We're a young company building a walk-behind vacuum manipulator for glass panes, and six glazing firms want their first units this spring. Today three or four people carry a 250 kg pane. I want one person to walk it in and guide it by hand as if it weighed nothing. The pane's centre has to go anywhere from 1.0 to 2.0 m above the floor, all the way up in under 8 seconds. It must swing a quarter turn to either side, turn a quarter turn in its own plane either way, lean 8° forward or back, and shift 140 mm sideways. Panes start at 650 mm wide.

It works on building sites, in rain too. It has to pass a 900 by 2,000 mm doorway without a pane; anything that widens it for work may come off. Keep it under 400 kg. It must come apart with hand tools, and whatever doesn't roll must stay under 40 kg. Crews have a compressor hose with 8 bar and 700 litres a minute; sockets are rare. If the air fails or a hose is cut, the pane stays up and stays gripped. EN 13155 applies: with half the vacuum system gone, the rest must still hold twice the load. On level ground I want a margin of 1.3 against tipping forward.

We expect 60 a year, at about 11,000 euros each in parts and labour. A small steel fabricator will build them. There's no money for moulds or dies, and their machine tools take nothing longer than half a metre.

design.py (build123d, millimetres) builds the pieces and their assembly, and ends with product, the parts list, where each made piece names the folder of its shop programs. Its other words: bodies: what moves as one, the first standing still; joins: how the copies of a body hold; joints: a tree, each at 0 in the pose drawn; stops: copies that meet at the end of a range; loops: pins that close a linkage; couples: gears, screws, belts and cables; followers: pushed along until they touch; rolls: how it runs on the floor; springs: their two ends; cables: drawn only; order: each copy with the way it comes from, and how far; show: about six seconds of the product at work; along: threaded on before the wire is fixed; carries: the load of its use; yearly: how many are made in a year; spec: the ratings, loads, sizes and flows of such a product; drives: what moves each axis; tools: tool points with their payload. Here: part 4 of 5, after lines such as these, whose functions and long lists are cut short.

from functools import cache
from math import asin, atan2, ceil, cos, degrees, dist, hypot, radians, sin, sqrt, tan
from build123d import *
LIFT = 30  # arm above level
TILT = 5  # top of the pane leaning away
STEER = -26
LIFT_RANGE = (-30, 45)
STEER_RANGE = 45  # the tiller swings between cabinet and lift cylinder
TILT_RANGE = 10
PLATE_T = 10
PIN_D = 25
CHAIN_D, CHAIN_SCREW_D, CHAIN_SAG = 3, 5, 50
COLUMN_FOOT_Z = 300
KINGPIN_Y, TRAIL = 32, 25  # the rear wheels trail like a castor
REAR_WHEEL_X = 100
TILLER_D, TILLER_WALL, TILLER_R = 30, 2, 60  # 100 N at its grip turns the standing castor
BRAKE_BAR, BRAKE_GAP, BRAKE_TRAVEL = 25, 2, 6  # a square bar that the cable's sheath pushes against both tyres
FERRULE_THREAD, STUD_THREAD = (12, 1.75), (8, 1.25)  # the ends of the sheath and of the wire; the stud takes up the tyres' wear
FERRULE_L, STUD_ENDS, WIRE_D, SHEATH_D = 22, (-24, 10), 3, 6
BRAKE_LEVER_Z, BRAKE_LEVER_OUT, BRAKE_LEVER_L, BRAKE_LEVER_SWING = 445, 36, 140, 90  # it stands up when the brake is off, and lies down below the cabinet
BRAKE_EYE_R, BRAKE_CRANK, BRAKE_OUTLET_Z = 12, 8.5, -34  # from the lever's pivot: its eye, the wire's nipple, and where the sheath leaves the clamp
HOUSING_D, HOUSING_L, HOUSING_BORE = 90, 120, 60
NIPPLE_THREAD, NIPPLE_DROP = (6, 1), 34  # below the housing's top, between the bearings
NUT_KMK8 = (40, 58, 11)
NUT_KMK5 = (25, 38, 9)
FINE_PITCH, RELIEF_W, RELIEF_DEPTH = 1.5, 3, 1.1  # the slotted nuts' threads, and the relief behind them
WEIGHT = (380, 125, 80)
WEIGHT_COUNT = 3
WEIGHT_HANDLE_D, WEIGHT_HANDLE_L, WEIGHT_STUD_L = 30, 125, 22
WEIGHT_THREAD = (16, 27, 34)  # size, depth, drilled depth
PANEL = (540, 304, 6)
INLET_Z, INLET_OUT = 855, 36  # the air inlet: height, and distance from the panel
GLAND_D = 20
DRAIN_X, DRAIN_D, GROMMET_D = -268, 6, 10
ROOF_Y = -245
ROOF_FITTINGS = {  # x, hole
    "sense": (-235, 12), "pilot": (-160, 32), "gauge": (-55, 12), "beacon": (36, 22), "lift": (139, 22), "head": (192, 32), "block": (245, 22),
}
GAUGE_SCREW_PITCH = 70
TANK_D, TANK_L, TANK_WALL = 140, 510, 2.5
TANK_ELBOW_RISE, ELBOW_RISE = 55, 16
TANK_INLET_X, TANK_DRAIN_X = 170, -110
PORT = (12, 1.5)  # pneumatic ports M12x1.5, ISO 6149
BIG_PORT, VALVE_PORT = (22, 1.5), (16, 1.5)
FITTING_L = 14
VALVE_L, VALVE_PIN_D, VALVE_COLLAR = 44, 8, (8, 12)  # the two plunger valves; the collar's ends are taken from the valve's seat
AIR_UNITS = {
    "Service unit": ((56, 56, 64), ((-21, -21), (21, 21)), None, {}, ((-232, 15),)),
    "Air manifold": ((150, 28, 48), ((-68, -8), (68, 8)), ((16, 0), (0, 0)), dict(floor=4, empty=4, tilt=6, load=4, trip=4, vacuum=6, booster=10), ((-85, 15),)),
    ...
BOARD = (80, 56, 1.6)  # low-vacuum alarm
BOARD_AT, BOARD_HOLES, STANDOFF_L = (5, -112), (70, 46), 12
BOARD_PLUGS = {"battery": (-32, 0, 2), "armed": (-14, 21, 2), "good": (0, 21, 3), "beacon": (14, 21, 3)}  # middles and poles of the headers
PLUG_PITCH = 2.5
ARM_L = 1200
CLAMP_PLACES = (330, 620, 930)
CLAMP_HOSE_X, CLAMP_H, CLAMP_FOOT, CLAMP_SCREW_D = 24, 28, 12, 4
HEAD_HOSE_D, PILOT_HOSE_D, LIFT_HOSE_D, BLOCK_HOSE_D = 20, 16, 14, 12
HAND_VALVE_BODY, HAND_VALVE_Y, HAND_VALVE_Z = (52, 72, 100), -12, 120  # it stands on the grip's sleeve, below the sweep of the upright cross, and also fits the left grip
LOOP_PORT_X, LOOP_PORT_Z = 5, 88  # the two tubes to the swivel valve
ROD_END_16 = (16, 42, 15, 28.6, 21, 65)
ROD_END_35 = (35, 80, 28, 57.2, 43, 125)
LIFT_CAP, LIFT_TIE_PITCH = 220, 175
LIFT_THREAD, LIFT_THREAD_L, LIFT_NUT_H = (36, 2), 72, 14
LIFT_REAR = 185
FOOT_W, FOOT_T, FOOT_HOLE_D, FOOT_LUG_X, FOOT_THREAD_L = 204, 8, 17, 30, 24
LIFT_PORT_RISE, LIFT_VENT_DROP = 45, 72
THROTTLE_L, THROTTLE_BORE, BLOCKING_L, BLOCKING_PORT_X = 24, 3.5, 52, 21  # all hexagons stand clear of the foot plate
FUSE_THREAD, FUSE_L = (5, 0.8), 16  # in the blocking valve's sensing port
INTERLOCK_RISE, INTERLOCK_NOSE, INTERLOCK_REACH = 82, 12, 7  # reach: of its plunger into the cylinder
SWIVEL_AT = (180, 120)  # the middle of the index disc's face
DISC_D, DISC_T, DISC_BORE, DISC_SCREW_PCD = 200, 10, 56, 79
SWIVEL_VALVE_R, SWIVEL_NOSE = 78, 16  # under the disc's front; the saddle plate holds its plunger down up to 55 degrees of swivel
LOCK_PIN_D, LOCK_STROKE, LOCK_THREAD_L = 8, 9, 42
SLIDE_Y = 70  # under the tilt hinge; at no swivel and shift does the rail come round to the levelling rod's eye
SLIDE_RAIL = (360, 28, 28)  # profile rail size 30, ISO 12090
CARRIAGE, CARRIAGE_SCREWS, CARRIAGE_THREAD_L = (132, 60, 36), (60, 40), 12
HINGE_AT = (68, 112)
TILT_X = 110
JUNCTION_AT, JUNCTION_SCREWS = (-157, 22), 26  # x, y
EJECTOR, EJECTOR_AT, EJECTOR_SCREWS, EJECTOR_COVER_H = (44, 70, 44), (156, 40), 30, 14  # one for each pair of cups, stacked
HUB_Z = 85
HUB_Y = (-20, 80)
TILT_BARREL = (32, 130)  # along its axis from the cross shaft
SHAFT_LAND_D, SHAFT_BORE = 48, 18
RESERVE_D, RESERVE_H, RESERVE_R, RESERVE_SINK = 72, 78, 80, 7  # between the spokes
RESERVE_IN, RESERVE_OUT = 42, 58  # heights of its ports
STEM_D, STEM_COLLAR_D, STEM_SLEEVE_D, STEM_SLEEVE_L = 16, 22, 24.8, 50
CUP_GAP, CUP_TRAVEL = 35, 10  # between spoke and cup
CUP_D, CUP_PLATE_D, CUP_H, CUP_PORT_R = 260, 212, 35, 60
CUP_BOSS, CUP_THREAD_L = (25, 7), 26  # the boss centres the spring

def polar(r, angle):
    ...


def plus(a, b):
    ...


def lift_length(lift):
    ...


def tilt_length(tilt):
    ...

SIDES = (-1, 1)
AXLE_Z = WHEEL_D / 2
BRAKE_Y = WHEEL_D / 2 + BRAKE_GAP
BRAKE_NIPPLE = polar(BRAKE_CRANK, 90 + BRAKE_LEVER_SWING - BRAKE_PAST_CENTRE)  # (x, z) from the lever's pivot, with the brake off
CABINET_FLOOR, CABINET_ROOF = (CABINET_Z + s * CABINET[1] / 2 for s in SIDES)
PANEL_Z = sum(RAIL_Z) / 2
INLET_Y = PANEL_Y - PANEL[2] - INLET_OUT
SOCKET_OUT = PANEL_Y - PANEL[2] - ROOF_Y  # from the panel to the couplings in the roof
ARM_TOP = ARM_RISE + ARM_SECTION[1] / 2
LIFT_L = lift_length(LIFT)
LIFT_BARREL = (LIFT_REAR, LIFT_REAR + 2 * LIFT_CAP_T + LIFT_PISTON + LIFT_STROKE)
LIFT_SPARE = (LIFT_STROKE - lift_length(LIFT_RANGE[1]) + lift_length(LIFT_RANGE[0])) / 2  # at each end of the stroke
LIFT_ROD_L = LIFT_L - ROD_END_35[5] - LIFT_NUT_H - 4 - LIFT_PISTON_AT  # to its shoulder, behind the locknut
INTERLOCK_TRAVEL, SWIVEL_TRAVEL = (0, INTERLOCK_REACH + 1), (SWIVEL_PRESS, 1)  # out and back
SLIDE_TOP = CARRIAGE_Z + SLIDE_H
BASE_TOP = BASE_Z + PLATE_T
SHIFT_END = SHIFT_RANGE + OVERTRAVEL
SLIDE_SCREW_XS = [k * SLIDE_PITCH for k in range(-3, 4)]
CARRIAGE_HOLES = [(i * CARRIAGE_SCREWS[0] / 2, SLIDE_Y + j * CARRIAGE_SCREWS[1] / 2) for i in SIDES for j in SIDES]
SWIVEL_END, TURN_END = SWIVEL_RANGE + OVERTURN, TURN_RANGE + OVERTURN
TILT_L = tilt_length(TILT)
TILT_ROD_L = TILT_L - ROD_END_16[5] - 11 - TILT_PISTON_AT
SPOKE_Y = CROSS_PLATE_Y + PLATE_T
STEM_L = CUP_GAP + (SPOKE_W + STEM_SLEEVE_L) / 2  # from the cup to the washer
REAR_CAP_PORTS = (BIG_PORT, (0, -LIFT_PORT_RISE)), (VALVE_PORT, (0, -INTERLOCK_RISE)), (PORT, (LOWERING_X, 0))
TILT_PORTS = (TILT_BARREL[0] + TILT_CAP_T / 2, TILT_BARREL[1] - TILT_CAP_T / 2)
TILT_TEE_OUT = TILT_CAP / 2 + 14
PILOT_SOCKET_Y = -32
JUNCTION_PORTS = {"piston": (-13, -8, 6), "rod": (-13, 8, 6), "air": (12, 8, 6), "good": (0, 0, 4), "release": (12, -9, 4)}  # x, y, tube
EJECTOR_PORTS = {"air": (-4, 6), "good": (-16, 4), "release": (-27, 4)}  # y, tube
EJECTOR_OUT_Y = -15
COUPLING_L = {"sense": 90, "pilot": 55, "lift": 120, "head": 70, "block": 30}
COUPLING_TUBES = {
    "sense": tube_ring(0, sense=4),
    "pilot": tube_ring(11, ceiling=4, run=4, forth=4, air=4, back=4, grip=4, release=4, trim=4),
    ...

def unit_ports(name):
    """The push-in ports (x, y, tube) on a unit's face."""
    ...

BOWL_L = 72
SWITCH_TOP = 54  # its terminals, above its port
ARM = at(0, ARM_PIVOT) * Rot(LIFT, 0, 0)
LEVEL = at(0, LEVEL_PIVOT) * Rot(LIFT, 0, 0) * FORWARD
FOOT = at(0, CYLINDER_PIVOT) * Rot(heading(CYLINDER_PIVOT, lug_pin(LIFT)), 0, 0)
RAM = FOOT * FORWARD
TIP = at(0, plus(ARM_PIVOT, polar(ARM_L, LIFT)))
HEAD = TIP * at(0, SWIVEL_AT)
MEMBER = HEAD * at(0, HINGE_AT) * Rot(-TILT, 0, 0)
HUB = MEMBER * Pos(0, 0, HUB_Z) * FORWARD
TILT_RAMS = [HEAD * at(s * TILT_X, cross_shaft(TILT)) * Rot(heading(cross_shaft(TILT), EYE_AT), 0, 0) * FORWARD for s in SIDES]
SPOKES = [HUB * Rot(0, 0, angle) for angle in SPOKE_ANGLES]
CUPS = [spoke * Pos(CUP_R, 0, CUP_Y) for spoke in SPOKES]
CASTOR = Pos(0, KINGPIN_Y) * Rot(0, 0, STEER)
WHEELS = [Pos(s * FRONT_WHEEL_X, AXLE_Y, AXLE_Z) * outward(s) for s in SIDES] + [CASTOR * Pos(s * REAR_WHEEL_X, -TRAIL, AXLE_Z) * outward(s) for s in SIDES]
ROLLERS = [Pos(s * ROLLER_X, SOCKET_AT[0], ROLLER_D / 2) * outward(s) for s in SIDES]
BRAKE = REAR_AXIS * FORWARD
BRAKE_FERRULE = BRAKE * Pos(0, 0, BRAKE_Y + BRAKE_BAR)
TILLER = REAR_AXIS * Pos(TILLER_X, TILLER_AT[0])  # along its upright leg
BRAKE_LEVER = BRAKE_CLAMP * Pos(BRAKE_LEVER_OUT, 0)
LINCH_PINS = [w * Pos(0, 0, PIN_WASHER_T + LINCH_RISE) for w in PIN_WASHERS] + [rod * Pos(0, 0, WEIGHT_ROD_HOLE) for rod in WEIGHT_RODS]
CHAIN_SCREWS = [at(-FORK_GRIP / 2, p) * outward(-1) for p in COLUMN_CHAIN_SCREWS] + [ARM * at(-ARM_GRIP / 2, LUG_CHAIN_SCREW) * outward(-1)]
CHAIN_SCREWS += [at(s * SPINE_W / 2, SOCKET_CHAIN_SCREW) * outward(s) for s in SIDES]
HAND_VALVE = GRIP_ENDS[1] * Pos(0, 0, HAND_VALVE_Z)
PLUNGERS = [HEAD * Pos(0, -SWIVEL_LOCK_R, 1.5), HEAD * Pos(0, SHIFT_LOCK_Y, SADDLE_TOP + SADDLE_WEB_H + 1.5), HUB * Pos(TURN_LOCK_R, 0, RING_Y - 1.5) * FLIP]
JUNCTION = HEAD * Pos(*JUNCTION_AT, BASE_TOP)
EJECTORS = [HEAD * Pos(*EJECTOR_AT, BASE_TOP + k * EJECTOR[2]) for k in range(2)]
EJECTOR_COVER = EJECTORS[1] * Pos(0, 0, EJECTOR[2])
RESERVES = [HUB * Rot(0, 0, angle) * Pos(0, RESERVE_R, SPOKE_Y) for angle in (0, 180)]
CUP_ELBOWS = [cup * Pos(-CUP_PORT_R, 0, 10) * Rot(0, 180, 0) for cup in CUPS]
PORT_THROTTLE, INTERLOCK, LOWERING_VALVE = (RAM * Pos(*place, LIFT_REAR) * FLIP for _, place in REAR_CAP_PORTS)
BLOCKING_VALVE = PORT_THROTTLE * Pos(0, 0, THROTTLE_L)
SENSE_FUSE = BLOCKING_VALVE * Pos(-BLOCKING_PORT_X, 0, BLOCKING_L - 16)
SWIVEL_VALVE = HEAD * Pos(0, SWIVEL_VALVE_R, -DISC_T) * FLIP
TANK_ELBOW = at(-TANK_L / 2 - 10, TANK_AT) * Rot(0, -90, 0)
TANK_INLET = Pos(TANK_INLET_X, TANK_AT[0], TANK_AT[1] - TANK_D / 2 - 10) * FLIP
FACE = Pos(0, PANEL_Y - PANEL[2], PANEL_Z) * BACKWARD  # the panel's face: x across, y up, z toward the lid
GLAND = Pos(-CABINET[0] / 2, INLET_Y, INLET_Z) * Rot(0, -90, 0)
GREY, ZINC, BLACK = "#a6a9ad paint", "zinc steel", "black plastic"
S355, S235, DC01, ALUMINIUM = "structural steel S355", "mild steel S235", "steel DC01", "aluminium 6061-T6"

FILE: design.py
FREE_CUTTING, ALLOY, STAINLESS = "free-cutting steel 11SMnPb30", "alloy steel 42CrMo4", "stainless steel 420"  # the last two come quenched and tempered


def made(material, finish, *names, **more):
    return {name: {"folder": name.lower().replace(" ", "_"), "material": material, "finish": finish, **more} for name in names}


def standard(kind, *names):
    return {name: {"bought": kind} for name in names}


def unit(kind, material, finish, grams, *threads, **more):
    return {"bought": kind, "material": material, "finish": finish, "grams": grams, **({"threads": list(threads)} if threads else {}), **more}


def thread(male, size, z0, z1, x=0, y=0):
    return {"male": male, "d": size[0], "pitch": size[1], "from": [x, y, z0], "to": [x, y, z1]}


def panel_unit(name, kind, finish, grams, material="aluminium"):
    return {name: unit(kind, material, finish, grams)}


def roof_unit(kind, name, finish, grams, material="brass"):
    return unit(kind, material, finish, grams, thread(True, (ROOF_FITTINGS[name][1], 1.5), 0, -12))


def fitting(kind, port, finish, grams):
    return unit(kind, "brass", finish, grams, thread(True, port, 0, -9))


def sideways(size, a, b):
    return {"male": False, "d": size[0], "pitch": size[1], "from": list(a), "to": list(b)}


M16, M16_FINE = (16, 2), (16, 1.5)
WHEEL = "elastic solid rubber wheel 250 x 50, 500 kg, for two bearings 6005"
LIFT_CYLINDER = "low-friction air cylinder ISO 15552, bore 200, stroke 270, rod 40, cushioned, 10 bar, with an oil brake in its rod that shuts at 70 mm/s outward"
INTERLOCK_VALVE = "screw-in pressure-sensing 3/2 valve M16x1.5, normally open, adjustable, with a spring-return end-of-stroke plunger, 10 bar"
PLUNGER_VALVE = "screw-in 3/2 valve M16x1.5, normally shut, with a domed spring-return plunger, 10 bar"
LARGE_WASHER = "large washer 10.5 x 30 x 2.5, ISO 7093"
TILT_CYLINDER = "tie-rod air cylinder, bore 80, stroke 40, 16 bar, with rear eye, and throttles and piloted check valves for 16 bar"
GUIDE = "profile rail guide size 30 x 360 with one long roller carriage and wipers, 1800 N m about the rail"
PLUNGER = "index plunger M16x1.5 with 8 mm pin, spring return"
CUP = "vacuum cup 260 with aluminium plate and EPDM lip"
LINCH = "linch pin 6 mm with sprung ring clip, DIN 11023"
BRAKE_HANDLE = "clamp-on over-centre parking brake lever for 30 mm tube, 6 mm of pull, 2 kN"
BOWDEN = "Bowden cable 3 mm with an M12 ferrule and an M8 stud"
TAPER = "taper roller bearing 32008, 40 x 68 x 19"

pieces = {
    **made(S355, GREY, "Spine side", "Spine floor", "Spine roof", "Spine nose", "Spine sleeve", "Axle tube", "Stub axle", "Socket", "Outrigger", "Outrigger leg",
           "Roller stub", "Column cheek", "Column back", "Column tie", "Column foot", "Cabinet rail", "Weight strut", "Weight beam", "Weight shelf", "Weight rod",
           "Bearing housing", "Castor plate", "Castor lug", "Castor web", "Rear stub", "Long boss", "Short boss", "Narrow boss", "Arm tube", "Arm cap", "Arm side", "Level tube", "Foot plate",
           "Foot lug", "Tip cheek", "Neck web", "Saddle plate", "Hinge lug", "Eye lug", "Member cheek", "Member web", "Hub wall", "Hub", "Cross shaft",
           "Tilt base", "Lock boss", "Turn stop", "Socket gusset", "Kingpin flange", "Steer stop", "Tiller"),
    **made(S235, GREY, "Column handle", "Grip foot", "Grip tube", "Saddle web", "Rail sleeve", "Castor cowl"),
    **made(S355, "#c9cbcd paint", "Cross plate", "Spoke", "Stem sleeve"),
    **made(S235, "#c9cbcd paint", "Hoop quarter"),
    **made(S235, GREY, "Weight", threads=[sideways(M16, (s * WEIGHT[0] / 2, 0, WEIGHT[2] / 2), (s * (WEIGHT[0] / 2 - WEIGHT_THREAD[1]), 0, WEIGHT[2] / 2)) for s in SIDES]),
    **made(FREE_CUTTING, "dark grey paint", "Weight handle", threads=[thread(True, M16, -WEIGHT_STUD_L, -4)]),
    **made(DC01, "#b9bbbf paint", "Cabinet", "Lid", "Lid lug"),
    **made(S235, "#b9bbbf paint", "Cabinet hook", "Panel spacer"),
    **made(ALUMINIUM, "aluminium", "Panel"),
    **made(S355, ZINC, "Index disc", "Index ring", "Brake bar"),
    **made(ALLOY, "chrome", "Fork pin", "Arm pin", "Tip pin"),
    **made(ALLOY, ZINC, "Spindle", "Hub shaft"),
    **made(FREE_CUTTING, ZINC, "Wheel spacer", "Eye spacer", "Seal ring", "Slide stop"),
    **made(STAINLESS, "stainless steel", "Cup stem"),
    **made("stainless steel 304", "stainless steel", "Cup spring", "Brake spring", folder="cup_spring"),
    **made("FR4", "green", "Alarm board"),
    **made(S355, GREY, "Jack guide", "Jack cap", "Jack nut", "Weight stay"),
    # Hexagon bolts are class 8.8 and socket cap screws 12.9. Every thread without a locknut is fitted with thread locker, but for the lid's.
    **standard("BEARING 6005", "Wheel bearing inner", "Wheel bearing outer", "Rear bearing inner", "Rear bearing outer"),
    **standard("ISO4017 M10x20", "Axle bolt", "Stem bolt"),
    **standard("ISO4017 M12x60", "Jack screw"),
    **standard("ISO4017 M12x80", "Outrigger bolt"),
    **standard("ISO4017 M8x70", "Cabinet bolt"),
    **standard("ISO4017 M8x16", "Panel screw"),
    **standard("ISO4017 M8x20", "Tank bolt"),
    **standard("ISO4762 M3x8", "Board screw"),
    **standard("ISO4762 M5x10", "Unit screw", "Gauge screw"),
    **standard("ISO4762 M4x16", "Clamp screw"),
    **standard("ISO4762 M5x16", "Junction screw"),
    **standard("ISO4762 M5x110", "Ejector screw"),
    **standard("ISO4762 M6x12", "Grip screw"),
    **standard("ISO4762 M6x80", "Reserve screw"),
    **standard("ISO4762 M8x16", "Ring screw", "Carriage screw"),
    **standard("ISO4762 M8x20", "Shaft screw"),
    **standard("ISO4762 M8x25", "Rail screw"),
    **standard("ISO4762 M8x45", "Slide stop screw"),
    **standard("ISO4762 M10x10", "Swivel stop"),
    **standard("ISO4762 M10x20", "Kingpin screw"),
    **standard("ISO4762 M16x30", "Foot screw"),
    **standard("ISO4762 M16x55", "Eye bolt"),
    **standard("ISO7380 M5x8", "Lid screw", "Chain screw"),
    **standard("ISO10642 M5x16", "Disc screw"),
    **standard("ISO10642 M10x20", "Flange screw"),
    **standard("ISO10642 M10x25", "Saddle screw"),
    **standard("ISO4032 M8", "Brake nut"),
    **standard("ISO7040 M8", "Tank nut"),
    **standard("ISO7040 M12", "Jack collar", "Outrigger nut"),
    **standard("ISO7040 M16", "Eye nut"),
    **standard("ISO4035 M16x1.5", "Plunger nut", "Tilt locknut"),
    **standard("ISO7089 M24", "Pin washer"),
    **standard("CLINCH M5", "Clinch nut"),
    **standard(f"STANDOFF M3x{STANDOFF_L}", "Standoff"),
    **{name: unit(LARGE_WASHER, "steel", ZINC, 12) for name in ("Axle washer", "Stem washer")},
    "Jack spring": unit("disc spring 25 x 12.2 x 0.7, DIN 2093, 1.6 high when free", "spring steel", "blackened steel", 2),
    "Grease nipple": unit("grease nipple M6x1, DIN 71412", "steel", ZINC, 3, thread(True, NIPPLE_THREAD, 0, -5)),
    "Pin shim": unit("shim ring 26 x 37 x 1.5, DIN 988", "steel", ZINC, 6),
    "Pin key": unit("slotted spring pin 4 x 12, ISO 8752, 4.5 across when free", "spring steel", "blackened steel", 1),
    "Brake lever clamp": unit(BRAKE_HANDLE, "aluminium", "aluminium", 160),
    "Brake lever": unit(BRAKE_HANDLE, "steel", BLACK, 170),
    "Brake ferrule": unit(BOWDEN, "steel", ZINC, 40, thread(True, FERRULE_THREAD, 0, -BRAKE_BAR)),
    "Brake stud": unit(BOWDEN, "steel", ZINC, 16, thread(True, STUD_THREAD, *STUD_ENDS)),
    "Linch pin": unit(LINCH, "steel", ZINC, 14),
    "Linch ring": unit(LINCH, "spring steel", ZINC, 4),
    "Bush": unit("PTFE-lined flanged bush 25 x 28 x 21.5", "bronze", "bronze", 24),
    "Bearing cone": unit(TAPER, "steel", "steel", 170),
    "Bearing cup": unit(TAPER, "steel", "steel", 105),
    "Front bearing inner": unit("sealed ball bearing 6008, 40 x 68 x 15", "steel", "steel", 70),
    "Front bearing outer": unit("sealed ball bearing 6008, 40 x 68 x 15", "steel", "steel", 125),
    "Shaft seal": unit("radial shaft seal 50 x 68 x 8", "rubber NBR", "black rubber", 22),
    "Spindle nut": unit("slotted nut KMK8 with locking screw, M40x1.5", "steel", ZINC, 105, thread(False, (NUT_KMK8[0], FINE_PITCH), 0, NUT_KMK8[2])),
    "Hub nut": unit("slotted nut KMK5 with locking screw, M25x1.5", "steel", ZINC, 38, thread(False, (NUT_KMK5[0], FINE_PITCH), 0, NUT_KMK5[2])),
    "Tilt rod end": unit("rod end SI16, female M16x1.5", "steel", ZINC, 180, thread(False, M16_FINE, -ROD_END_16[5], 27 - ROD_END_16[5])),
    "Tilt ball": unit("rod end SI16, female M16x1.5", "steel", "steel", 50),
    "Lift rod end": unit("rod end SI35, female M36x2", "steel", "blackened steel", 1250, thread(False, LIFT_THREAD, -ROD_END_35[5], 59 - ROD_END_35[5])),
    "Lift ball": unit("rod end SI35, female M36x2", "steel", "steel", 380),
    "Lift locknut": unit("piston rod nut M36x2", "steel", "blackened steel", 175, thread(False, LIFT_THREAD, 0, LIFT_NUT_H)),
    "Wheel": unit(WHEEL, "aluminium", "#55585c paint", 1500),
    "Tyre": unit(WHEEL, "rubber", "black rubber", 1150),
    "Roller": unit("polyamide wheel 100 x 35, plain bore 20, 300 kg", "PA6", "#e9e5d6 plastic", 260),
    "Lift barrel": unit(LIFT_CYLINDER, "aluminium", "aluminium", 14200, *[thread(False, port, LIFT_REAR, LIFT_REAR + 14, *place) for port, place in REAR_CAP_PORTS],
                        thread(False, BIG_PORT, LIFT_BARREL[1], LIFT_BARREL[1] - 14, 0, LIFT_VENT_DROP),
                        *[thread(False, M16, LIFT_REAR, LIFT_REAR + FOOT_THREAD_L, i * LIFT_TIE_PITCH / 2, j * LIFT_TIE_PITCH / 2) for i in SIDES for j in SIDES]),
    "Lift rod": unit(LIFT_CYLINDER, "steel", "chrome", 8200, thread(True, LIFT_THREAD, LIFT_ROD_L, LIFT_ROD_L + LIFT_THREAD_L)),
    "Bellows": unit("rod bellows 74, 380 long open and 90 folded, with two band clips", "rubber CR", "black rubber", 180),
    "Tilt barrel": unit(TILT_CYLINDER, "aluminium", "aluminium", 1500),
    "Tilt rod": unit(TILT_CYLINDER, "steel", "chrome", 550, thread(True, M16_FINE, TILT_ROD_L, TILT_ROD_L + 32)),
    "Slide rail": unit(GUIDE, "steel", "steel", 1590),
    "Carriage": unit(GUIDE, "steel", "blackened steel", 1160, *[thread(False, (8, 1.25), 0, CARRIAGE_THREAD_L, x, y - SLIDE_Y) for x, y in CARRIAGE_HOLES]),
    "Plunger": unit(PLUNGER, "steel", "blackened steel", 55, thread(True, M16_FINE, 0, LOCK_THREAD_L)),
    "Plunger knob": unit(PLUNGER, "steel", BLACK, 35),
    "Cup plate": unit(CUP, "aluminium", "#e4e4e2 paint", 1150, thread(False, M16, -CUP_BOSS[1], CUP_THREAD_L - CUP_BOSS[1]), thread(False, PORT, 10, 21, -CUP_PORT_R)),
    "Cup lip": unit(CUP, "rubber EPDM", "#d9dadb rubber", 280),
    "Cup filter": unit("sintered filter disc 20 x 3", "bronze", "bronze", 4),
    "Spoke plug": unit("ribbed tube plug 40 x 40", "LDPE", "dark grey plastic", 10),
    "Grip plug": unit("ribbed tube plug 25", "LDPE", "grey plastic", 3),
    "Tiller plug": unit("ribbed tube plug 30", "LDPE", "grey plastic", 4),
    "Grommet": unit("rubber grommet 6 x 10", "rubber", "black rubber", 1),
    "Grip sleeve": unit("handle grip 25 x 120", "rubber", "black rubber", 55),
    "Tiller grip": unit("handle grip 30 x 120", "rubber", "black rubber", 65),
    "Tee plug": unit("push-in blanking plug 6 mm", "PA6", BLACK, 1),
    "Hand valve": unit("clamp-on hand valve with eight spring-return push buttons, up and down throttled, one signal looped out, 10 bar", "aluminium", BLACK, 650,
                       sideways(BIG_PORT, *[(0, HAND_VALVE_Y + HAND_VALVE_BODY[1] / 2 - depth, HAND_VALVE_BODY[2] / 2) for depth in (0, 10)])),
    "Stop button": unit("emergency stop cartridge valve 3/2 with latching mushroom button", "zinc", "#c0281e plastic", 70, thread(True, BIG_PORT, 0, -9)),
    "Hose clamp": unit("twin hose clamp 20 and 16", "PP", BLACK, 25),
    "Tank": unit("air receiver 7 litres, 11 bar, with a saddle", "steel", "#d2d3d5 paint", 5300,
                 *[thread(False, BIG_PORT, s * (TANK_L / 2 + 10), s * (TANK_L / 2 - 2)) for s in SIDES],
                 *[sideways(BIG_PORT, (0, -TANK_D / 2 - 10, z), (0, 2 - TANK_D / 2, z)) for z in (TANK_INLET_X, TANK_DRAIN_X)]),
    "Tank elbow": fitting("long push-in elbow M22x1.5 for 12 mm tube", BIG_PORT, "nickel", 110),
    "Inlet coupling": fitting("quick coupling 7.2 mm with check valve, M22x1.5", BIG_PORT, "nickel", 140),
    "Relief valve": fitting("safety relief valve 10 bar, M22x1.5", BIG_PORT, "brass", 80),
    "Drain valve": fitting("drain valve M22x1.5", BIG_PORT, "brass", 55),
    "Silencer": fitting("sintered silencer M22x1.5 with 5 mm throttle", BIG_PORT, "bronze", 60),
    "Port throttle": unit("one-way throttle nipple M22x1.5, free inward, 3.5 mm outward, 10 bar", "brass", "nickel", 85,
                          thread(True, BIG_PORT, 0, -9), thread(False, BIG_PORT, THROTTLE_L, THROTTLE_L - 12)),
    "Blocking valve": unit("piloted blocking valve M22x1.5, normally shut, with an M5 sensing port, 10 bar", "brass", "aluminium", 210,
                           thread(True, BIG_PORT, 0, -9), thread(False, FUSE_THREAD, BLOCKING_L - 16, BLOCKING_L - 23, -BLOCKING_PORT_X)),
    "Sense fuse": unit("hose-break valve M5 for 6 mm tube, free inward, shuts at 20 litres a minute outward, 10 bar", "brass", "nickel", 16, thread(True, FUSE_THREAD, 0, -5)),
    "Lowering valve": fitting("push-button bleed valve M12x1.5, normally shut, spring return, 1.5 mm orifice, 10 bar", PORT, "#c0281e paint", 130),
    "Release interlock": unit(INTERLOCK_VALVE, "brass", "nickel", 110, thread(True, VALVE_PORT, 0, -INTERLOCK_NOSE)),
    "Interlock plunger": unit(INTERLOCK_VALVE, "stainless steel", "stainless steel", 25),
    "Swivel valve": unit(PLUNGER_VALVE, "brass", "nickel", 110, thread(True, VALVE_PORT, 0, -SWIVEL_NOSE)),
    "Swivel plunger": unit(PLUNGER_VALVE, "stainless steel", "stainless steel", 18),
    "Ejector": unit("stackable air-saving vacuum ejector, 85% vacuum, adjustable, 60 litres a minute, with check, release and signal valves, filter, gauge and silencer", "aluminium", BLACK, 320),
    "Ejector cover": unit("end plate for stackable ejectors, three push-in ports", "aluminium", "aluminium", 110),
    "Vacuum reserve": unit("vacuum reserve 0.27 litre with three push-in ports for 8 mm tube", "aluminium", "aluminium", 170),
    "Cup elbow": fitting("push-in elbow M12x1.5 for 8 mm tube", PORT, "nickel", 28),
    "Junction": unit("multi-tube junction block, 5 ways", "aluminium", BLACK, 120, *[thread(False, (5, 0.8), 0, 11, s * JUNCTION_SCREWS / 2) for s in SIDES]),
    "Sense coupling": roof_unit("bulkhead quick coupling, 6 mm", "sense", "nickel", 70),
    "Pilot coupling": roof_unit("multi-tube bulkhead coupling, eight 4 mm pilot tubes", "pilot", BLACK, 120, "aluminium"),
    "Lift coupling": roof_unit("bulkhead quick coupling, 12 mm", "lift", "nickel", 260),
    "Head coupling": roof_unit("multi-tube bulkhead coupling, 5 ways", "head", BLACK, 150, "aluminium"),
    "Block coupling": roof_unit("multi-tube bulkhead coupling, three 4 mm pilot tubes", "block", BLACK, 50, "aluminium"),
    "Beacon": roof_unit("two-colour beacon 12 V 1 W, flashing red and steady green", "beacon", "#e6e6e0 plastic", 70, "PC"),
    "Load gauge": unit("pressure gauge 63 mm, 0 to 10 bar, in a guard housing", "aluminium", "#dfe2e4 paint", 380, *[thread(False, (5, 0.8), 0, 11, s * GAUGE_SCREW_PITCH / 2) for s in SIDES]),
    "Gland": unit("cable gland M20x1.5", "PA6", BLACK, 12, thread(True, (GLAND_D, 1.5), 0, -10)),
    **{name: unit(f"locknut M{d}x1.5", "brass", "nickel", d // 2, thread(False, (d, 1.5), 0, 5))
       for name, d in (("Roof nut", ROOF_FITTINGS["lift"][1]), ("Head coupling nut", ROOF_FITTINGS["head"][1]), ("Sense coupling nut", ROOF_FITTINGS["sense"][1]), ("Gland nut", GLAND_D))},
    **panel_unit("Service unit", "filter-regulator 0.5 to 8 bar with lockable shut-off, gauge and automatic drain", "#3d6ea5 paint", 620),
    **panel_unit("Air manifold", "air manifold with seven outlets", "aluminium", 430),
    **panel_unit("Balance regulator", "precision pressure regulator 0.1 to 8 bar with gauge and lockable knob", "#8d9094 paint", 330),
    **panel_unit("Pilot reservoir", "pilot air reservoir 0.15 litre, 10 bar, three ports, one with a check valve", "aluminium", 320),
    **panel_unit("Selector valve", "3/2 spool valve, air pilot with twin port, spring return, check valve in the outlet, 10 bar", "aluminium", 230),
    **panel_unit("Tilt valve", "5/3 spool valve, two air pilots, vented in the middle, 10 bar", "aluminium", 230),
    **panel_unit("Vacuum valve", "3/2 spool valve, two air pilots, one with twin port, bistable, twin outlet, 10 bar", "aluminium", 230),
    **panel_unit("Tracking valve", "3/2 spool valve, air pilot with twin port, spring return, 10 bar", "aluminium", 230),
    **panel_unit("Trip valve", "adjustable pressure-sensing 3/2 valve, normally shut, 10 bar", "aluminium", 230),
    **panel_unit("Sense guard", "adjustable pressure-sensing double 3/2 valve, normally shut, 10 bar", "aluminium", 230),
    **panel_unit("Sense manifold", "air manifold with five ports, one with a 0.5 mm orifice", "aluminium", 210),
    **panel_unit("Booster", "volume booster 1:1, 2500 litres a minute, check valve in the inlet", "#8d9094 paint", 600),
    **panel_unit("Pressure switch", "adjustable pressure switch 1 to 10 bar with changeover microswitch, 12 V 1 A", "nickel", 110, "brass"),
    **panel_unit("Battery box", "battery box 12 V with eight AA cells", BLACK, 260, "ABS"),
}


# ---------------------------------------------------------------- Bodies, joins and joints
def copies(name, *numbers):
    return [f"{name}-{k}" for k in numbers]


def run(name, first, last):
    return copies(name, *range(first, last + 1))


def each(number, *names):
    return [f"{name}-{number}" for name in names]


def both(*names):
    return each(1, *names) + each(2, *names)


def joined(kind, some, others):
    return [[a, b, kind] for a in some for b in others]


def paired(kind, some, others):
    return [[a, b, kind] for a, b in zip(some, others)]


def point(frame, *local):
    return [round(v, 3) for v in (frame * Pos(*local or (0, 0, 0))).position]


def way(frame, *local):
    return [round(v, 6) for v in (frame * Pos(*local)).position - frame.position]


def two(k):
    return 2 * k - 1, 2 * k


WORLD = Location()
FOUR = range(1, 5)
WHEEL_NAMES = ("front left wheel", "front right wheel", "rear left wheel", "rear right wheel")
ROLLER_NAMES = ("left roller", "right roller")
LOCK_NAMES = ("swivel lock", "shift lock", "rotation lock")
TILT_SIDES = ("left", "right")

PIN_PIECES = ("Pin key", "Pin shim", "Pin washer", "Linch pin", "Linch ring")
CUP_PIECES = ("Cup stem", "Stem washer", "Stem bolt", "Cup plate", "Cup lip", "Cup filter", "Cup elbow")

bodies = {
    "chassis": both("Spine side"),
    "castor": each(1, "Spindle", "Seal ring", "Spindle nut", "Castor plate", "Castor cowl", "Steer stop", "Tiller", "Tiller grip", "Tiller plug", "Brake spring", "Brake stud", "Brake nut", "Brake lever clamp")
    + both("Castor lug", "Castor web", "Rear stub", "Bearing cone") + run("Flange screw", 1, 4)
    + run("Wheel bearing inner", 5, 8) + each(3, "Wheel spacer", "Axle washer", "Axle bolt") + each(4, "Wheel spacer", "Axle washer", "Axle bolt"),
    "brake": each(1, "Brake bar", "Brake ferrule"),
    "brake lever": ["Brake lever-1"],
    **{name: each(k, "Wheel", "Tyre") + copies("Wheel bearing outer", *two(k)) for k, name in zip(FOUR, WHEEL_NAMES)},
    **{name: each(k, "Roller") for k, name in zip(FOUR, ROLLER_NAMES)},
    "arm": each(1, "Arm tube", "Long boss", "Grip plug", "Grip sleeve", "Hand valve", "Stop button", "Lift ball") + both("Arm cap", "Arm side", "Grip foot", "Grip tube", "Bush", "Arm pin", "Eye spacer")
    + run("Grip screw", 1, 8) + run("Hose clamp", 1, 3) + run("Clamp screw", 1, 3) + ["Chain screw-5"] + each(7, *PIN_PIECES) + each(8, *PIN_PIECES),
    "levelling rod": each(1, "Level tube", "Narrow boss") + ["Long boss-4"] + copies("Bush", 7, 8, 11, 12),
    "lift barrel": each(1, "Foot plate", "Lift barrel", "Port throttle", "Blocking valve", "Sense fuse", "Lowering valve", "Release interlock", "Silencer", "Bellows")
    + both("Foot lug") + ["Long boss-2"] + copies("Bush", 3, 4) + run("Foot screw", 1, 4),
    "interlock plunger": ["Interlock plunger-1"],
    "swivel plunger": ["Swivel plunger-1"],
    "lift rod": each(1, "Lift rod", "Lift locknut", "Lift rod end"),
    "tip": both("Tip cheek", "Neck web", "Swivel stop") + each(1, "Short boss", "Tip pin", "Index disc", "Swivel valve") + each(2, "Bearing housing", "Grease nipple") + each(9, *PIN_PIECES)
    + copies("Bush", 9, 10) + copies("Bearing cup", 3, 4) + copies("Shaft seal", 3, 4) + run("Disc screw", 1, 4),
    "saddle": each(2, "Spindle", "Seal ring", "Spindle nut") + copies("Bearing cone", 3, 4) + run("Saddle screw", 1, 4) + ["Swivel stop-3"]
    + each(1, "Saddle plate", "Saddle web", "Plunger", "Plunger nut", "Carriage") + run("Carriage screw", 1, 4),
    "base": each(1, "Slide rail", "Tilt base", "Junction", "Ejector cover") + run("Rail screw", 1, len(SLIDE_SCREW_XS)) + each(2, "Plunger", "Plunger nut") + each(5, "Fork pin", *PIN_PIECES)
    + both("Slide stop", "Slide stop screw", "Hinge lug", "Eye lug", "Eye bolt", "Eye nut", "Tilt ball", "Junction screw", "Ejector", "Ejector screw"),
    "member": both("Member cheek") + each(1, "Member web", "Hub wall", "Hub", "Cross shaft", "Turn stop", "Lock boss", "Rear bearing outer", "Front bearing outer")
    + each(3, "Long boss", "Plunger", "Plunger nut") + copies("Bush", 5, 6) + each(7, "Axle washer", "Axle bolt") + each(8, "Axle washer", "Axle bolt"),
    "left tilt barrel": ["Tilt barrel-1"],
    "right tilt barrel": ["Tilt barrel-2"] + both("Tee plug"),
    **{f"{side} tilt rod": each(k, "Tilt rod", "Tilt locknut", "Tilt rod end") for k, side in zip(FOUR, TILT_SIDES)},
    **{name: each(k, "Plunger knob") for k, name in zip(FOUR, LOCK_NAMES)},
    "cross": each(1, "Hub shaft", "Hub nut", "Index ring", "Cross plate", "Rear bearing inner", "Front bearing inner") + both("Vacuum reserve", "Reserve screw")
    + [c for k in FOUR for c in each(k, "Ring screw", "Shaft screw", "Spoke", "Hoop quarter", "Spoke plug", "Cup spring")] + run("Stem sleeve", 1, 8),
    **{f"cup {k}": each(k, *CUP_PIECES) for k in FOUR},
}

# All welds are MAG fillets, made in a jig before the bores are finished and the frames are coated.
joins = [
    *joined("weld", both("Spine side"), each(1, "Spine floor", "Spine roof", "Spine nose", "Axle tube", "Socket") + both("Spine sleeve")),
    *paired("weld", both("Socket gusset") * 2, both("Spine side") + ["Socket-1"] * 2),
    *joined("weld", ["Axle tube-1"], both("Stub axle")),
    *paired("weld", both("Jack guide") * 2, both("Outrigger") + both("Jack cap")),
    *paired("weld", both("Outrigger leg") * 2, both("Jack nut") + both("Roller stub")),
    *joined("weld", both("Column cheek"), each(1, "Column back", "Column foot") + run("Column tie", 1, 3) + both("Cabinet rail")),
    *paired("weld", both("Column cheek"), both("Column handle")),
    *paired("weld", each(1, "Kingpin flange", "Cabinet rail", "Weight strut", "Weight beam"), each(1, "Bearing housing", "Weight strut", "Weight beam", "Weight shelf")),
    *joined("weld", ["Weight stay-1"], both("Column cheek") + ["Weight strut-1"]),
    *joined("weld", ["Weight shelf-1"], both("Weight rod")),
    *joined("weld", both("Castor lug"), each(1, "Castor plate", "Tiller") + both("Castor web")),
    *joined("weld", ["Castor cowl-1"], each(1, "Castor plate", "Steer stop")),
    *paired("weld", both("Castor lug"), both("Rear stub")),
    *paired("weld", copies("Cabinet rail", 1, 2, 1, 2), run("Rail sleeve", 1, 4)),
    *joined("weld", ["Level tube-1"], ["Long boss-4", "Narrow boss-1"]),
    *joined("weld", ["Cabinet-1"], both("Lid lug", "Cabinet hook") + run("Panel spacer", 1, 8)),
    *joined("weld", ["Arm tube-1"], ["Long boss-1"] + both("Arm cap", "Arm side")),
    *paired("weld", both("Grip foot"), both("Grip tube")),
    *joined("weld", both("Foot lug"), ["Foot plate-1", "Long boss-2"]),
    *joined("weld", both("Tip cheek"), ["Short boss-1", "Bearing housing-2"] + both("Neck web")),
    ["Saddle plate-1", "Saddle web-1", "weld"],
    *joined("weld", ["Tilt base-1"], both("Hinge lug", "Eye lug")),
    *joined("weld", both("Member cheek"), each(1, "Member web", "Hub wall", "Cross shaft") + ["Long boss-3"]),
    *joined("weld", ["Hub wall-1"], each(1, "Hub", "Lock boss", "Turn stop")),
    *joined("weld", ["Cross plate-1"], run("Spoke", 1, 4)),
    *paired("weld", run("Spoke", 1, 4) * 4, run("Stem sleeve", 1, 8) + run("Hoop quarter", 1, 4) + copies("Hoop quarter", 4, 1, 2, 3)),
    *paired("press", run("Bush", 1, 12), copies("Long boss", 1, 1, 2, 2, 3, 3, 4, 4) + copies("Short boss", 1, 1) + copies("Narrow boss", 1, 1)),
    *paired("press", run("Wheel bearing outer", 1, 8), copies("Wheel", 1, 1, 2, 2, 3, 3, 4, 4)),
    *paired("press", run("Bearing cup", 1, 4) + run("Shaft seal", 1, 4), copies("Bearing housing", 1, 1, 2, 2) * 2),
    *joined("press", ["Hub-1"], each(1, "Rear bearing outer", "Front bearing outer")),
    *paired("press", run("Clinch nut", 1, 4), both("Lid lug") + ["Cabinet-1"] * 2),
    *joined("press", ["Panel-1"], run("Standoff", 1, 4)),
    *paired("press", run("Spoke plug", 1, 4), run("Spoke", 1, 4)),
    *paired("press", each(1, "Grip plug", "Grip sleeve", "Tiller grip", "Tiller plug", "Grommet"), both("Grip tube") + each(1, "Tiller", "Tiller", "Cabinet")),
    *joined("press", ["Tilt barrel-2"], both("Tee plug")),
    ["Bellows-1", "Lift barrel-1", "press"],  # its cuffs are stretched on and clipped, and the front one travels with the rod
    ["Hand valve-1", "Grip tube-2", "clamp"],
    ["Brake lever clamp-1", "Tiller-1", "clamp"],
    *paired("press", run("Pin key", 1, 9), copies("Column cheek", 2, 2, 1, 2) + ["Hinge lug-1", "Column cheek-2"] + both("Arm side") + ["Tip cheek-1"]),
    *paired("press", run("Cup filter", 1, 4), run("Cup plate", 1, 4)),
    *paired("rests", run("Weight", 1, WEIGHT_COUNT), ["Weight shelf-1"] + run("Weight", 1, WEIGHT_COUNT - 1)),  # on their rods, with slack under the linch pins
    *paired("snap", run("Linch ring", 1, 11), run("Fork pin", 1, 6) + both("Arm pin") + ["Tip pin-1"] + both("Weight rod")),
]


def joint(name, kind, on, frame, axis, span=None, moves=None, **more):
    return {"name": name, "type": kind, "on": on, "moves": moves or name, "at": point(frame), "axis": way(frame, *axis), **({"range": list(span)} if span else {}), **more}


X, Y, Z = RIGHT, FRONT, UP = (1, 0, 0), (0, 1, 0), (0, 0, 1)
LEFT, REAR, DOWN = (-1, 0, 0), (0, -1, 0), (0, 0, -1)
joints = [
    *[joint(name, "hinge", "chassis", frame, X) for name, frame in zip(WHEEL_NAMES[:2] + ROLLER_NAMES, [Pos(f.position) for f in WHEELS[:2] + ROLLERS])],
    joint("steer", "hinge", "chassis", CASTOR * Pos(0, 0, COLUMN_FOOT_Z - HOUSING_L / 2), Z, [s * STEER_RANGE - STEER for s in SIDES], "castor"),
    *[joint(name, "hinge", "castor", CASTOR * Pos(s * REAR_WHEEL_X, -TRAIL, AXLE_Z), X) for name, s in zip(WHEEL_NAMES[2:], SIDES)],
    joint("brake", "slide", "castor", BRAKE * Pos(0, 0, BRAKE_Y + BRAKE_BAR / 2), DOWN, (0, BRAKE_TRAVEL)),
    joint("brake lever", "hinge", "castor", BRAKE_LEVER, FRONT, (0, BRAKE_LEVER_SWING), holds_by=each(1, "Brake lever", "Brake lever clamp")),
    joint("lift", "hinge", "chassis", ARM, X, [v - LIFT for v in LIFT_RANGE], "arm"),
    joint("levelling rod", "hinge", "chassis", LEVEL, X),
    joint("lift barrel", "hinge", "chassis", FOOT, X),
    joint("lift stroke", "slide", "lift barrel", RAM * Pos(0, 0, LIFT_BARREL[1]), Z, [round(lift_length(v) - LIFT_L + s * LIFT_SPARE, 1) for v, s in zip(LIFT_RANGE, SIDES)], "lift rod"),
    joint("interlock plunger", "slide", "lift barrel", INTERLOCK, Z, INTERLOCK_TRAVEL),
    joint("tip", "hinge", "arm", TIP, X),
    joint("swivel plunger", "slide", "tip", SWIVEL_VALVE, Z, (-SWIVEL_TRAVEL[0], SWIVEL_TRAVEL[1])),
    joint("swivel", "hinge", "tip", HEAD * Pos(0, 0, -DISC_T - HOUSING_L / 2), Z, (-SWIVEL_END, SWIVEL_END), "saddle",
          after={"swivel lock": LOCK_STROKE}, holds_by=["Plunger knob-1", "Index disc-1"]),
    joint("side shift", "slide", "saddle", HEAD * Pos(0, SLIDE_Y, SLIDE_TOP - SLIDE_RAIL[2] / 2), X, (-SHIFT_END, SHIFT_END), "base",
          after={"shift lock": LOCK_STROKE}, holds_by=["Plunger knob-2", "Saddle web-1"]),
    joint("tilt", "hinge", "base", MEMBER, (-1, 0, 0), (-TILT_RANGE - TILT, TILT_RANGE - TILT), "member"),
    *[joint(f"{side} tilt barrel", "hinge", "member", ram, X) for side, ram in zip(TILT_SIDES, TILT_RAMS)],
    *[joint(f"{side} tilt stroke", "slide", f"{side} tilt barrel", ram * Pos(0, 0, TILT_BARREL[1]), Z,
            [round(tilt_length(s * TILT_RANGE) - TILT_L + s * 1.5, 1) for s in SIDES], f"{side} tilt rod") for side, ram in zip(TILT_SIDES, TILT_RAMS)],
    joint("rotation", "hinge", "member", HUB, Z, (-TURN_END, TURN_END), "cross", after={"rotation lock": LOCK_STROKE}, holds_by=["Plunger knob-3", "Index ring-1"]),
    *[joint(name, "slide", on, frame, Z, (0, LOCK_STROKE), holds_by=each(k, "Plunger knob", "Plunger")) for k, name, on, frame in zip(FOUR, LOCK_NAMES, ("saddle", "base", "member"), PLUNGERS)],
    *[joint(f"cup {k}", "slide", "cross", cup * Pos(0, 0, STEM_SLEEVE_L / 2 - STEM_L), (0, 0, -1), (0, CUP_TRAVEL)) for k, cup in zip(FOUR, CUPS)],
]


# ---------------------------------------------------------------- Hoses, tubes and wires
AIR_TUBE = "#2f6fc0 plastic"
SHEATH_END = 25  # along the lift cylinder from its pin


def through(body, frame, *spots):
    """Points (x, y, z, and the way on) in a link's frame."""
    return [[body, point(frame, *spot[:3]), way(frame, *Vector(spot[3:]).normalized())] for spot in spots]


def hose(d, *parts, finish="black rubber"):
    return {"d": d, "finish": finish, "through": [spot for part in parts for spot in part]}


def ports(name, copy=0):
    """The mouths of a unit's push-in ports."""
    (_, _, depth), *_, places = AIR_UNITS[name]
    return {key: (*plus(places[copy], spot), depth + FITTING_L - 6) for key, spot in unit_ports(name).items()}


def sockets(name):
    """The mouths of a coupling's sockets under the roof, as seen from the panel."""
    return {key: (ROOF_FITTINGS[name][0] + x, CABINET_ROOF - PANEL_Z - 8, SOCKET_OUT - y) for key, (x, y, _) in COUPLING_TUBES[name].items()}


def bend_radius(d):
    return 3.5 * d + 2


def jumper(a, b, level, d=4, finish=AIR_TUBE):
    """A tube that rises from one port, crosses over the units at its own level above the panel, and drops into another."""
    span = Vector(b[0] - a[0], b[1] - a[1])
    along, short = span.normalized(), span.length < 2 * bend_radius(d) + 12
    r = span.length / 2 if short else bend_radius(d)
    top = [(*plus(a[:2], (r * along.X, r * along.Y)), level, *along), (*plus(b[:2], (-r * along.X, -r * along.Y)), level, *along)]
    return hose(d, through("chassis", FACE, (*a, *Z), (*a[:2], level - r, *Z), *top[: 2 - short], (*b[:2], level - r, *DOWN), (*b, *DOWN)), finish=finish)


def into_socket(b, level):
    """From over the units up into a socket under the roof."""
    return (b[0], b[1] - 64, level, *Y), (b[0], b[1] - 6, b[2], *Y), (*b, *Y)


def riser(a, b, level, d=4, finish=AIR_TUBE):
    """A tube that rises from a port, crosses over the units and runs up into a socket."""
    r, s = bend_radius(d), 1 if b[0] > a[0] else -1
    across = [(a[0] + s * r, a[1], level, s, 0, 0), (b[0] - s * r, a[1], level, s, 0, 0), (b[0], a[1] + r, level, *Y)]
    over = across if abs(b[0] - a[0]) > 3 * r else [(a[0], a[1] + r, level, *Y)]
    return hose(d, through("chassis", FACE, (*a, *Z), (*a[:2], level - r, *Z), *over, *into_socket(b, level)), finish=finish)


def bridge(a, b, height, level):
    """A tube from one socket under the roof across to another, at that height on the panel."""
    r = bend_radius(4)
    down = [(*spot[:3], *REAR) for spot in into_socket(a, level)[::-1]]
    across = (a[0], height + r, level, *REAR), (a[0] + r, height, level, *X), (b[0] - r, height, level, *X), (b[0], height + r, level, *Y)
    return hose(4, through("chassis", FACE, *down, *across, *into_socket(b, level)), finish=AIR_TUBE)


def plug_pin(name, k):
    *place, poles = BOARD_PLUGS[name]
    x, y = plus(BOARD_AT, place)
    offset = (k - (poles - 1) / 2) * PLUG_PITCH
    return (x, y + offset, BOARD_TOP) if name == "battery" else (x + offset, y, BOARD_TOP)


def terminal(name, copy, offset, height):
    return (*plus(AIR_UNITS[name][-1][copy], offset), height)


def contact(copy, k, row=0):
    """A pressure switch's terminals: 0 makes with pressure, 1 is common, 2 breaks."""
    return terminal("Pressure switch", copy, (10 * (k - 1), SWITCH_TOP - 11 + 6 * row), 24)


def along_arm(s, clamps):
    return through("arm", ARM, *[(s * CLAMP_HOSE_X, along + k * 14, ARM_TOP + CLAMP_H / 2, *Y) for along in CLAMP_PLACES[:clamps] for k in SIDES])


def down_column(x):
    """Between the cheeks, behind the arm, and forward over the cylinder's pin."""
    return through("chassis", WORLD, (x, -88, 1320, *DOWN), (x, -86, 1030, *DOWN)) + through("lift barrel", RAM, (x, -LIFT_PORT_RISE, SHEATH_END, *Z))


def mouth(name):
    return (ROOF_FITTINGS[name][0], ROOF_Y, CABINET_ROOF + COUPLING_L[name] - 6, *Z), (ROOF_FITTINGS[name][0], ROOF_Y, CABINET_ROOF + COUPLING_L[name] + 10, *Z)


def out_of_sheath(angle, frame, x, z):
    """One of the block hose's three tubes, from the sheath's end into a port."""
    start = plus((BLOCKING_PORT_X, -LIFT_PORT_RISE), polar(2.5, angle))
    return hose(4, through("lift barrel", RAM, (*start, SHEATH_END, *Z)), through("lift barrel", frame, (x, 0, z + 22, *DOWN), (x, 0, z + 8, *DOWN)), finish=AIR_TUBE)


def to_swivel_valve(s):
    """From the hand valve past the tip's pin, and up from under the swivel's housing."""
    x, front = s * LOOP_PORT_X, HAND_VALVE_Y + HAND_VALVE_BODY[1] / 2
    return hose(4, through("arm", HAND_VALVE, *[(x, front + y, LOOP_PORT_Z, *Y) for y in (8, 22)]), through("arm", ARM, (80 + x / 2, ARM_L - 90, -45, -0.1, 1, 0)),
                through("tip", TIP, (68 + x / 2, 90, -25, -0.1, 1, 0.1), (56 + x / 2, SWIVEL_AT[0] + 30, 5, -0.4, 1, 0.1)),
                through("tip", SWIVEL_VALVE, *[(x, 0, VALVE_L + z, *DOWN) for z in (24, 8)]))


def chain(body, linch, screw, offset):
    """From a linch pin's ring down in a loop, and up to its screw."""
    return hose(CHAIN_D, through(body, LINCH_PINS[linch - 1], (0, -PIN_D / 2 - CHAIN_D, 4.5, *REAR), (-offset[0] / 2, -CHAIN_SAG, 2, *X)),
                through(body, CHAIN_SCREWS[screw - 1], (0, -CHAIN_SCREW_D, CHAIN_D / 2 + 0.5, *Y)), finish=ZINC)


def tee(k, s, z, onward):
    return through(f"{TILT_SIDES[k]} tilt barrel", TILT_RAMS[k], *[(s * x, TILT_TEE_OUT, z, *X) for x in (12, 26)[:: 1 if onward else -1]])


def junction_port(key):
    return through("base", JUNCTION, *[(*JUNCTION_PORTS[key][:2], z, *Z) for z in (42, 52)])


def to_ejectors(key):
    """From the junction across the tilt base, behind the hinge and under the hub."""
    (x, y, _), (port_y, d) = JUNCTION_PORTS[key], EJECTOR_PORTS[key]
    x, y = plus(JUNCTION_AT, (x, y))
    return hose(d, junction_port(key), through("base", HEAD, (x + 26, y - 2, BASE_TOP + 76, *X), (0, y - 18, BASE_TOP + 70, *X)),
                through("base", EJECTOR_COVER, *[(-EJECTOR[0] / 2 - out, port_y, EJECTOR_COVER_H / 2, *X) for out in (22, 8)]), finish=AIR_TUBE)


def to_reserve(k, s):
    """From an ejector round the right tilt rod, through the hub's shaft, and out to its reserve."""
    out, rise, apart = EJECTOR[0] / 2, EJECTOR[2] / 2, s * SHAFT_BORE / 4
    return hose(8, through("base", EJECTORS[k], *[(out + x, EJECTOR_OUT_Y, rise, *X) for x in (8, 20)], (out + 58, -65, rise + 20, 0, -1, 0.5)),
                through("base", HEAD, (125, -112, HINGE_AT[1] + HUB_Z - 3 * apart, -1, -0.1, 0.1)), through("member", HUB, (10, 2 * apart, HUB_Y[0] - 75, -0.4, 0, 1)),
                through("cross", HUB, (0, apart, HUB_Y[0] - 16, *Z), (0, apart, SPOKE_Y + PLATE_T, *Z)),
                through("cross", RESERVES[k], *[(0, -RESERVE_D / 2 - y, RESERVE_IN, *Y) for y in (12, 6)]))


def to_cup(k, s, side):
    """From a reserve to the cup beside it (side 1), or round the hub to the opposite one (side -1)."""
    z = SPOKE_Y + RESERVE_OUT
    start = [(side * (RESERVE_D / 2 + x), s * RESERVE_R, z, side, 0, 0) for x in (6, 20)] + [(-118, 0, z + 6 * s, 0, -s, 0)] * (side < 0)
    return hose(8, through("cross", HUB, *start), through("cross", SPOKES[k - 1], (190, 0, z, *X)),
                through(f"cup {k}", CUP_ELBOWS[k - 1], (30, 0, ELBOW_RISE, *LEFT), (13, 0, ELBOW_RISE, *LEFT)))


BOARD_TOP = STANDOFF_L - PANEL[2] + BOARD[2]
SUPPLY, STORE, SELECTOR, TILT_VALVE, VACUUM_VALVE, TRACKING, TRIP, GUARD, SENSE, BOOSTER = map(ports, (
    "Air manifold", "Pilot reservoir", "Selector valve", "Tilt valve", "Vacuum valve", "Tracking valve", "Trip valve", "Sense guard", "Sense manifold", "Booster"))
FLOOR, EMPTY, LOADED = (ports("Balance regulator", k) for k in range(3))
GRIP_SWITCH, LOAD_SWITCH, GOOD_SWITCH = (ports("Pressure switch", k)["inlet"] for k in range(3))
TO_HAND, TO_HEAD, TO_CYLINDER = map(sockets, ("pilot", "head", "block"))
SERVICE_X, SERVICE_Y = AIR_UNITS["Service unit"][-1][0]
WIRES = ("red plastic", "black plastic", "green plastic")

# Air, 8 bar from outside and 7 bar behind the service unit, about 600 litres a minute while lifting at full speed: inlet coupling with check valve, tank, service unit, manifold.
#   Controls: the trip valve feeds the hand valve, through its stop button, down to 4 bar. The alarm starts at 6.5 bar, so 17 normal litres are left in the tank to set a pane down under control.
#   With the stop pressed or the air spent, lift and tilt are trapped and nothing can be released. The lowering valve on the cylinder needs no air: while its button is held, the head sinks at 0.05 m/s.
#   It also empties the cylinder before the machine is taken apart.
#   Lift: the booster copies the pilot reservoir's pressure into lift hose, blocking valve, throttle and cylinder; 1.4 bar floats the empty arm, and 5.6 bar the rated pane. A check valve keeps it from feeding a low tank.
#   Up, down and float each give the run signal. It opens the blocking valve, so the arm is held as soon as the button is let go; behind a burst hose the throttle lets it sink at 0.3 m/s until then.
#   At rest the tracking valve ties the reservoir to the cylinder's sense line, so every start is in balance. Running, it ties it to the hand valve: down vents it, and up fills it from the selector.
#   The selector only sets up's ceiling, through a check valve, and can vent nothing: 1.8 bar without good vacuum, and 6.2 bar, 111% of the rated pane, with it. The third regulator keeps a floor of 1.1 bar.
#   If the sense hose fails, the fuse on the cylinder shuts, and the pane stays. The floor's air cannot keep the line up through the sense manifold's orifice (14 litres a minute at most, under the fuse's 20),
#   so the sense guard drops out at 0.8 bar: it cuts the run signal to the blocking valve, and the good signal to its switch, which sounds the alarm.
#   If a pane breaks away, the oil brake in the lift rod shuts at 0.4 m/s of the head, with or without a button held. The head jumps about 50, and then creeps at 0.12 m/s through a 0.3 mm bleed.
#   Tilt: two buttons, the tilt valve, two tubes in the head hose, and throttles with piloted check valves on both cylinders; the right one's spare mouths are plugged.
#   Tilting forward, the pane's weight adds to the supply behind the throttles, so the cylinders and their port valves are of the 16 bar class; the tubes see only the supply.
#   The forward button's signal loops through the swivel valve, so beyond 55 degrees of swivel a pane cannot be driven toward the grips; upright it clears them by 116, and it can always be tilted back.
# Vacuum, -0.75 to -0.8 bar, in two separate circuits, each with two opposite cups: grip sets the vacuum valve, which feeds both ejectors on the head. Each has its check valve, filter, gauge and reserve, and draws air only to top up.
#   The ejectors' signal valves lie in series: they pass their air back as the good signal while both circuits are below -0.7 bar. There either pair pulls with 6.9 kN; at a friction of 0.5 it holds 1.4 rated panes, and all four cups 2.8.
#   Release takes both collared buttons. Its signal runs out through the block hose to the interlock in the cylinder's rear cap, and back to reset the vacuum valve and open the ejectors' release valves.
#   The interlock is shut by more than 1.5 bar in the cylinder, and by the piston on the last 5 of its stroke, where the cap and not the floor may carry the pane. A cut hose gives no release.
# 12 V, 0.15 A at most, from the battery box, fused on the alarm board: the grip switch (1 bar) or the load switch (2 bar in the cylinder) arms it.
#   Buzzer and red beacon then work until the good signal stands above 6.5 bar, so they warn of failing air too. The beacon then shows green, if the battery has 9.5 V; nobody lifts without it.
cables = [
    # Supply
    hose(14, through("chassis", TANK_INLET, (0, 0, 50, *Z)), through("chassis", WORLD, (250, -255, 220, 0.6, 0.1, -0.8), (520, -150, 7, 0.85, 0.5, 0), (760, 20, 7, 0.8, 0.6, 0))),
    hose(12, through("chassis", TANK_ELBOW, (15, 0, TANK_ELBOW_RISE, *X)), through("chassis", WORLD, (-342, -250, 650, -0.15, 0.1, 1), (-362, INLET_Y, INLET_Z - 48, *Z)),
         through("chassis", GLAND, (0, 0, 24, *DOWN), (0, 0, -22, *DOWN))),
    hose(12, through("chassis", FACE, (SERVICE_X + 36, SERVICE_Y, INLET_OUT, *X), (SERVICE_X + 64, SERVICE_Y, INLET_OUT, *X)), finish=AIR_TUBE),
    hose(DRAIN_D, through("chassis", FACE, (SERVICE_X, SERVICE_Y - 36 - BOWL_L, INLET_OUT, *REAR)),
         through("chassis", WORLD, (DRAIN_X, INLET_Y, CABINET_FLOOR + 20, *DOWN), (DRAIN_X, INLET_Y, 290, *DOWN)), finish="#d8d8d0 plastic"),
    # Balance
    jumper(SUPPLY["floor"], FLOOR["inlet"], 79),
    jumper(SUPPLY["empty"], EMPTY["inlet"], 80),
    jumper(SUPPLY["load"], LOADED["inlet"], 92),
    jumper(FLOOR["outlet"], STORE["floor"], 90),
    jumper(EMPTY["outlet"], SELECTOR["empty"], 85),
    jumper(LOADED["outlet"], SELECTOR["load"], 80),
    riser(SELECTOR["outlet"], TO_HAND["ceiling"], 67),
    riser(TRACKING["trim"], TO_HAND["trim"], 99),
    jumper(TRACKING["store"], STORE["track"], 85),
    jumper(STORE["booster"], BOOSTER["pilot"], 130),
    jumper(SUPPLY["booster"], BOOSTER["inlet"], 115, 10),
    hose(12, through("chassis", FACE, (ROOF_FITTINGS["lift"][0], 124, SOCKET_OUT, *Y), (*sockets("lift")["lift"], *Y)), finish=AIR_TUBE),
    hose(LIFT_HOSE_D, through("chassis", WORLD, *mouth("lift"), (132, -228, 1320, -0.15, 0.22, 1), (62, -158, 1420, -0.7, 0.7, 0)), down_column(0),
         through("lift barrel", BLOCKING_VALVE, (0, 0, BLOCKING_L + 8, *DOWN))),
    # Controls and run signal
    jumper(SUPPLY["trip"], TRIP["inlet"], 80),
    riser(TRIP["outlet"], TO_HAND["air"], 69),
    riser(TRACKING["run"], TO_HAND["run"], 66),
    jumper(TRACKING["block"], GUARD["run"], 65),
    riser(GUARD["block"], TO_CYLINDER["run"], 114),
    hose(BLOCK_HOSE_D, through("chassis", WORLD, *mouth("block"), (275, -235, 1170, 0, 0.1, 1), (205, -205, 1280, -0.8, 0.35, 0.45), (70, -135, 1375, -0.7, 0.7, 0)), down_column(BLOCKING_PORT_X)),
    out_of_sheath(90, BLOCKING_VALVE, BLOCKING_PORT_X, BLOCKING_L - 16),
    hose(PILOT_HOSE_D, through("chassis", WORLD, *mouth("pilot"), (-118, -235, 1170, 0.65, 0.15, 0.75), (10, -205, 1215, 1, 0.3, 0), (95, -90, 1165, 0.15, 0.9, -0.4), (100, 60, 1140, 0, 1, 0.25)),
         through("arm", ARM, (68, 200, 52, -0.4, 0.85, 0.4)), along_arm(1, 2), through("arm", ARM, (90, 800, 80, 0.5, 0.85, -0.1)),
         through("arm", HAND_VALVE, *[(0, PILOT_SOCKET_Y, HAND_VALVE_BODY[2] + z, *DOWN) for z in (30, 8)])),
    # Sense line
    hose(6, through("chassis", WORLD, *mouth("sense"), (-170, -215, 1270, 0.65, 0.3, 0.7), (-62, -135, 1378, 0.7, 0.7, 0)), down_column(-BLOCKING_PORT_X),
         through("lift barrel", SENSE_FUSE, (0, 0, FUSE_L + 8, *DOWN))),
    riser(SENSE["inlet"], sockets("sense")["sense"], 88),
    jumper(SENSE["track"], TRACKING["sense"], 65),
    jumper(SENSE["guard"], GUARD["sense"], 63),
    jumper(SENSE["switch"], LOAD_SWITCH, 71),
    riser(SENSE["gauge"], (ROOF_FITTINGS["gauge"][0], CABINET_ROOF - PANEL_Z + 2, SOCKET_OUT), 113),
    # Tilt
    jumper(SUPPLY["tilt"], TILT_VALVE["inlet"], 94, 6),
    riser(TILT_VALVE["forth"], TO_HAND["forth"], 82),
    *[to_swivel_valve(s) for s in SIDES],
    riser(TILT_VALVE["back"], TO_HAND["back"], 84),
    riser(TILT_VALVE["piston"], TO_HEAD["piston"], 128, 6),
    riser(TILT_VALVE["rod"], TO_HEAD["rod"], 82, 6),
    hose(HEAD_HOSE_D, through("chassis", WORLD, *mouth("head"), (180, -226, 1205, -0.3, 0.25, 0.95), (70, -203, 1288, -1, 0.15, 0), (-58, -175, 1245, -0.55, 0.6, -0.55),
                              (-104, -50, 1145, -0.15, 0.85, -0.5), (-122, 65, 1125, 0, 1, 0.25)),
         through("arm", ARM, (-104, 160, 18, 0.35, 0.65, 0.7)), along_arm(-1, 3), through("arm", ARM, (-58, 1060, 100, -0.35, 0.9, 0.25)),
         through("tip", TIP, (-135, -25, 120, -0.8, 0.55, -0.3), (-245, 25, 40, -0.7, 0.5, -0.5), (-350, 110, 50, -0.4, 0.4, 0.8)),
         through("base", JUNCTION, (-125, -115, -15, 0.8, -0.1, 0.55), (0, -50, 19, *Y), (0, -25, 19, *Y))),
    *[hose(6, junction_port(key), through("left tilt barrel", TILT_RAMS[0], (-76 - 14 * k, 20, z + 25, 0, 0.9, -0.45)), tee(0, -1, z, False))
      for k, (key, z) in enumerate(zip(("piston", "rod"), TILT_PORTS))],
    *[hose(6, tee(0, 1, z, True), through("left tilt barrel", TILT_RAMS[0], (TILT_X, TILT_TEE_OUT + 22, z + 12, *X)), tee(1, -1, z, False)) for z in TILT_PORTS],
    # Vacuum
    jumper(SUPPLY["vacuum"], VACUUM_VALVE["inlet"], 114, 6),
    riser(VACUUM_VALVE["grip"], TO_HAND["grip"], 107),
    riser(VACUUM_VALVE["outlet"], TO_HEAD["air"], 72, 6),
    jumper(VACUUM_VALVE["switch"], GRIP_SWITCH, 95),
    riser(SELECTOR["good"], TO_HEAD["good"], 92),
    jumper(SELECTOR["switch"], GUARD["good"], 89),
    jumper(GUARD["switch"], GOOD_SWITCH, 90),
    *[to_ejectors(key) for key in EJECTOR_PORTS],
    to_reserve(0, 1), to_cup(1, 1, 1), to_cup(3, 1, -1),
    to_reserve(1, -1), to_cup(4, -1, 1), to_cup(2, -1, -1),
    # Release
    bridge(TO_HAND["release"], TO_CYLINDER["release"], 70, 91),
    *[out_of_sheath(60 * s - 90, INTERLOCK, s * LOOP_PORT_X, VALVE_L) for s in SIDES],
    riser(VACUUM_VALVE["reset"], TO_CYLINDER["reset"], 66),
    riser(VACUUM_VALVE["release"], TO_HEAD["release"], 98),
    # Alarm
    *[jumper(terminal("Battery box", 0, (48, 5 * s), 34), plug_pin("battery", k), 56 + 3 * k, 1.5, WIRES[k]) for k, s in enumerate(SIDES)],
    *[jumper(contact(0, k), plug_pin("armed", k), 63 + 3 * k, 1.5, WIRES[k]) for k in range(2)],
    *[jumper(contact(0, k, 1), contact(1, k, 1), 47 + 4 * k, 1.5, WIRES[k]) for k in range(2)],
    *[jumper(contact(2, k), plug_pin("good", k), 103 + 3 * k, 1.5, WIRES[k]) for k in range(3)],
    *[riser(plug_pin("beacon", k), (ROOF_FITTINGS["beacon"][0] + 4 * (k - 1), CABINET_ROOF - PANEL_Z - 12, SOCKET_OUT), 52 + 3 * k, 1.5, WIRES[k]) for k in range(3)],
    # Parking brake: the wire is anchored in the castor, so the lever's pull drives the sheath's end, and the bar with it, against the tyres
    hose(SHEATH_D, through("brake lever", BRAKE_LEVER, (BRAKE_NIPPLE[0], 0, BRAKE_NIPPLE[1], *DOWN)), through("castor", BRAKE_LEVER, (0, 0, BRAKE_OUTLET_Z, *DOWN)),
         through("castor", TILLER, (-TILLER_D / 2 - SHEATH_D, -TILLER_D / 2, 260, -0.25, 0.25, -1), (-110, 35, 110, -1, 0.45, -0.8)),
         through("brake", TILLER, (-300, 90, 25, -1, 0.2, -0.15)), through("brake", BRAKE_FERRULE, *[(0, 0, FERRULE_L + z, *DOWN) for z in (25, -8)])),
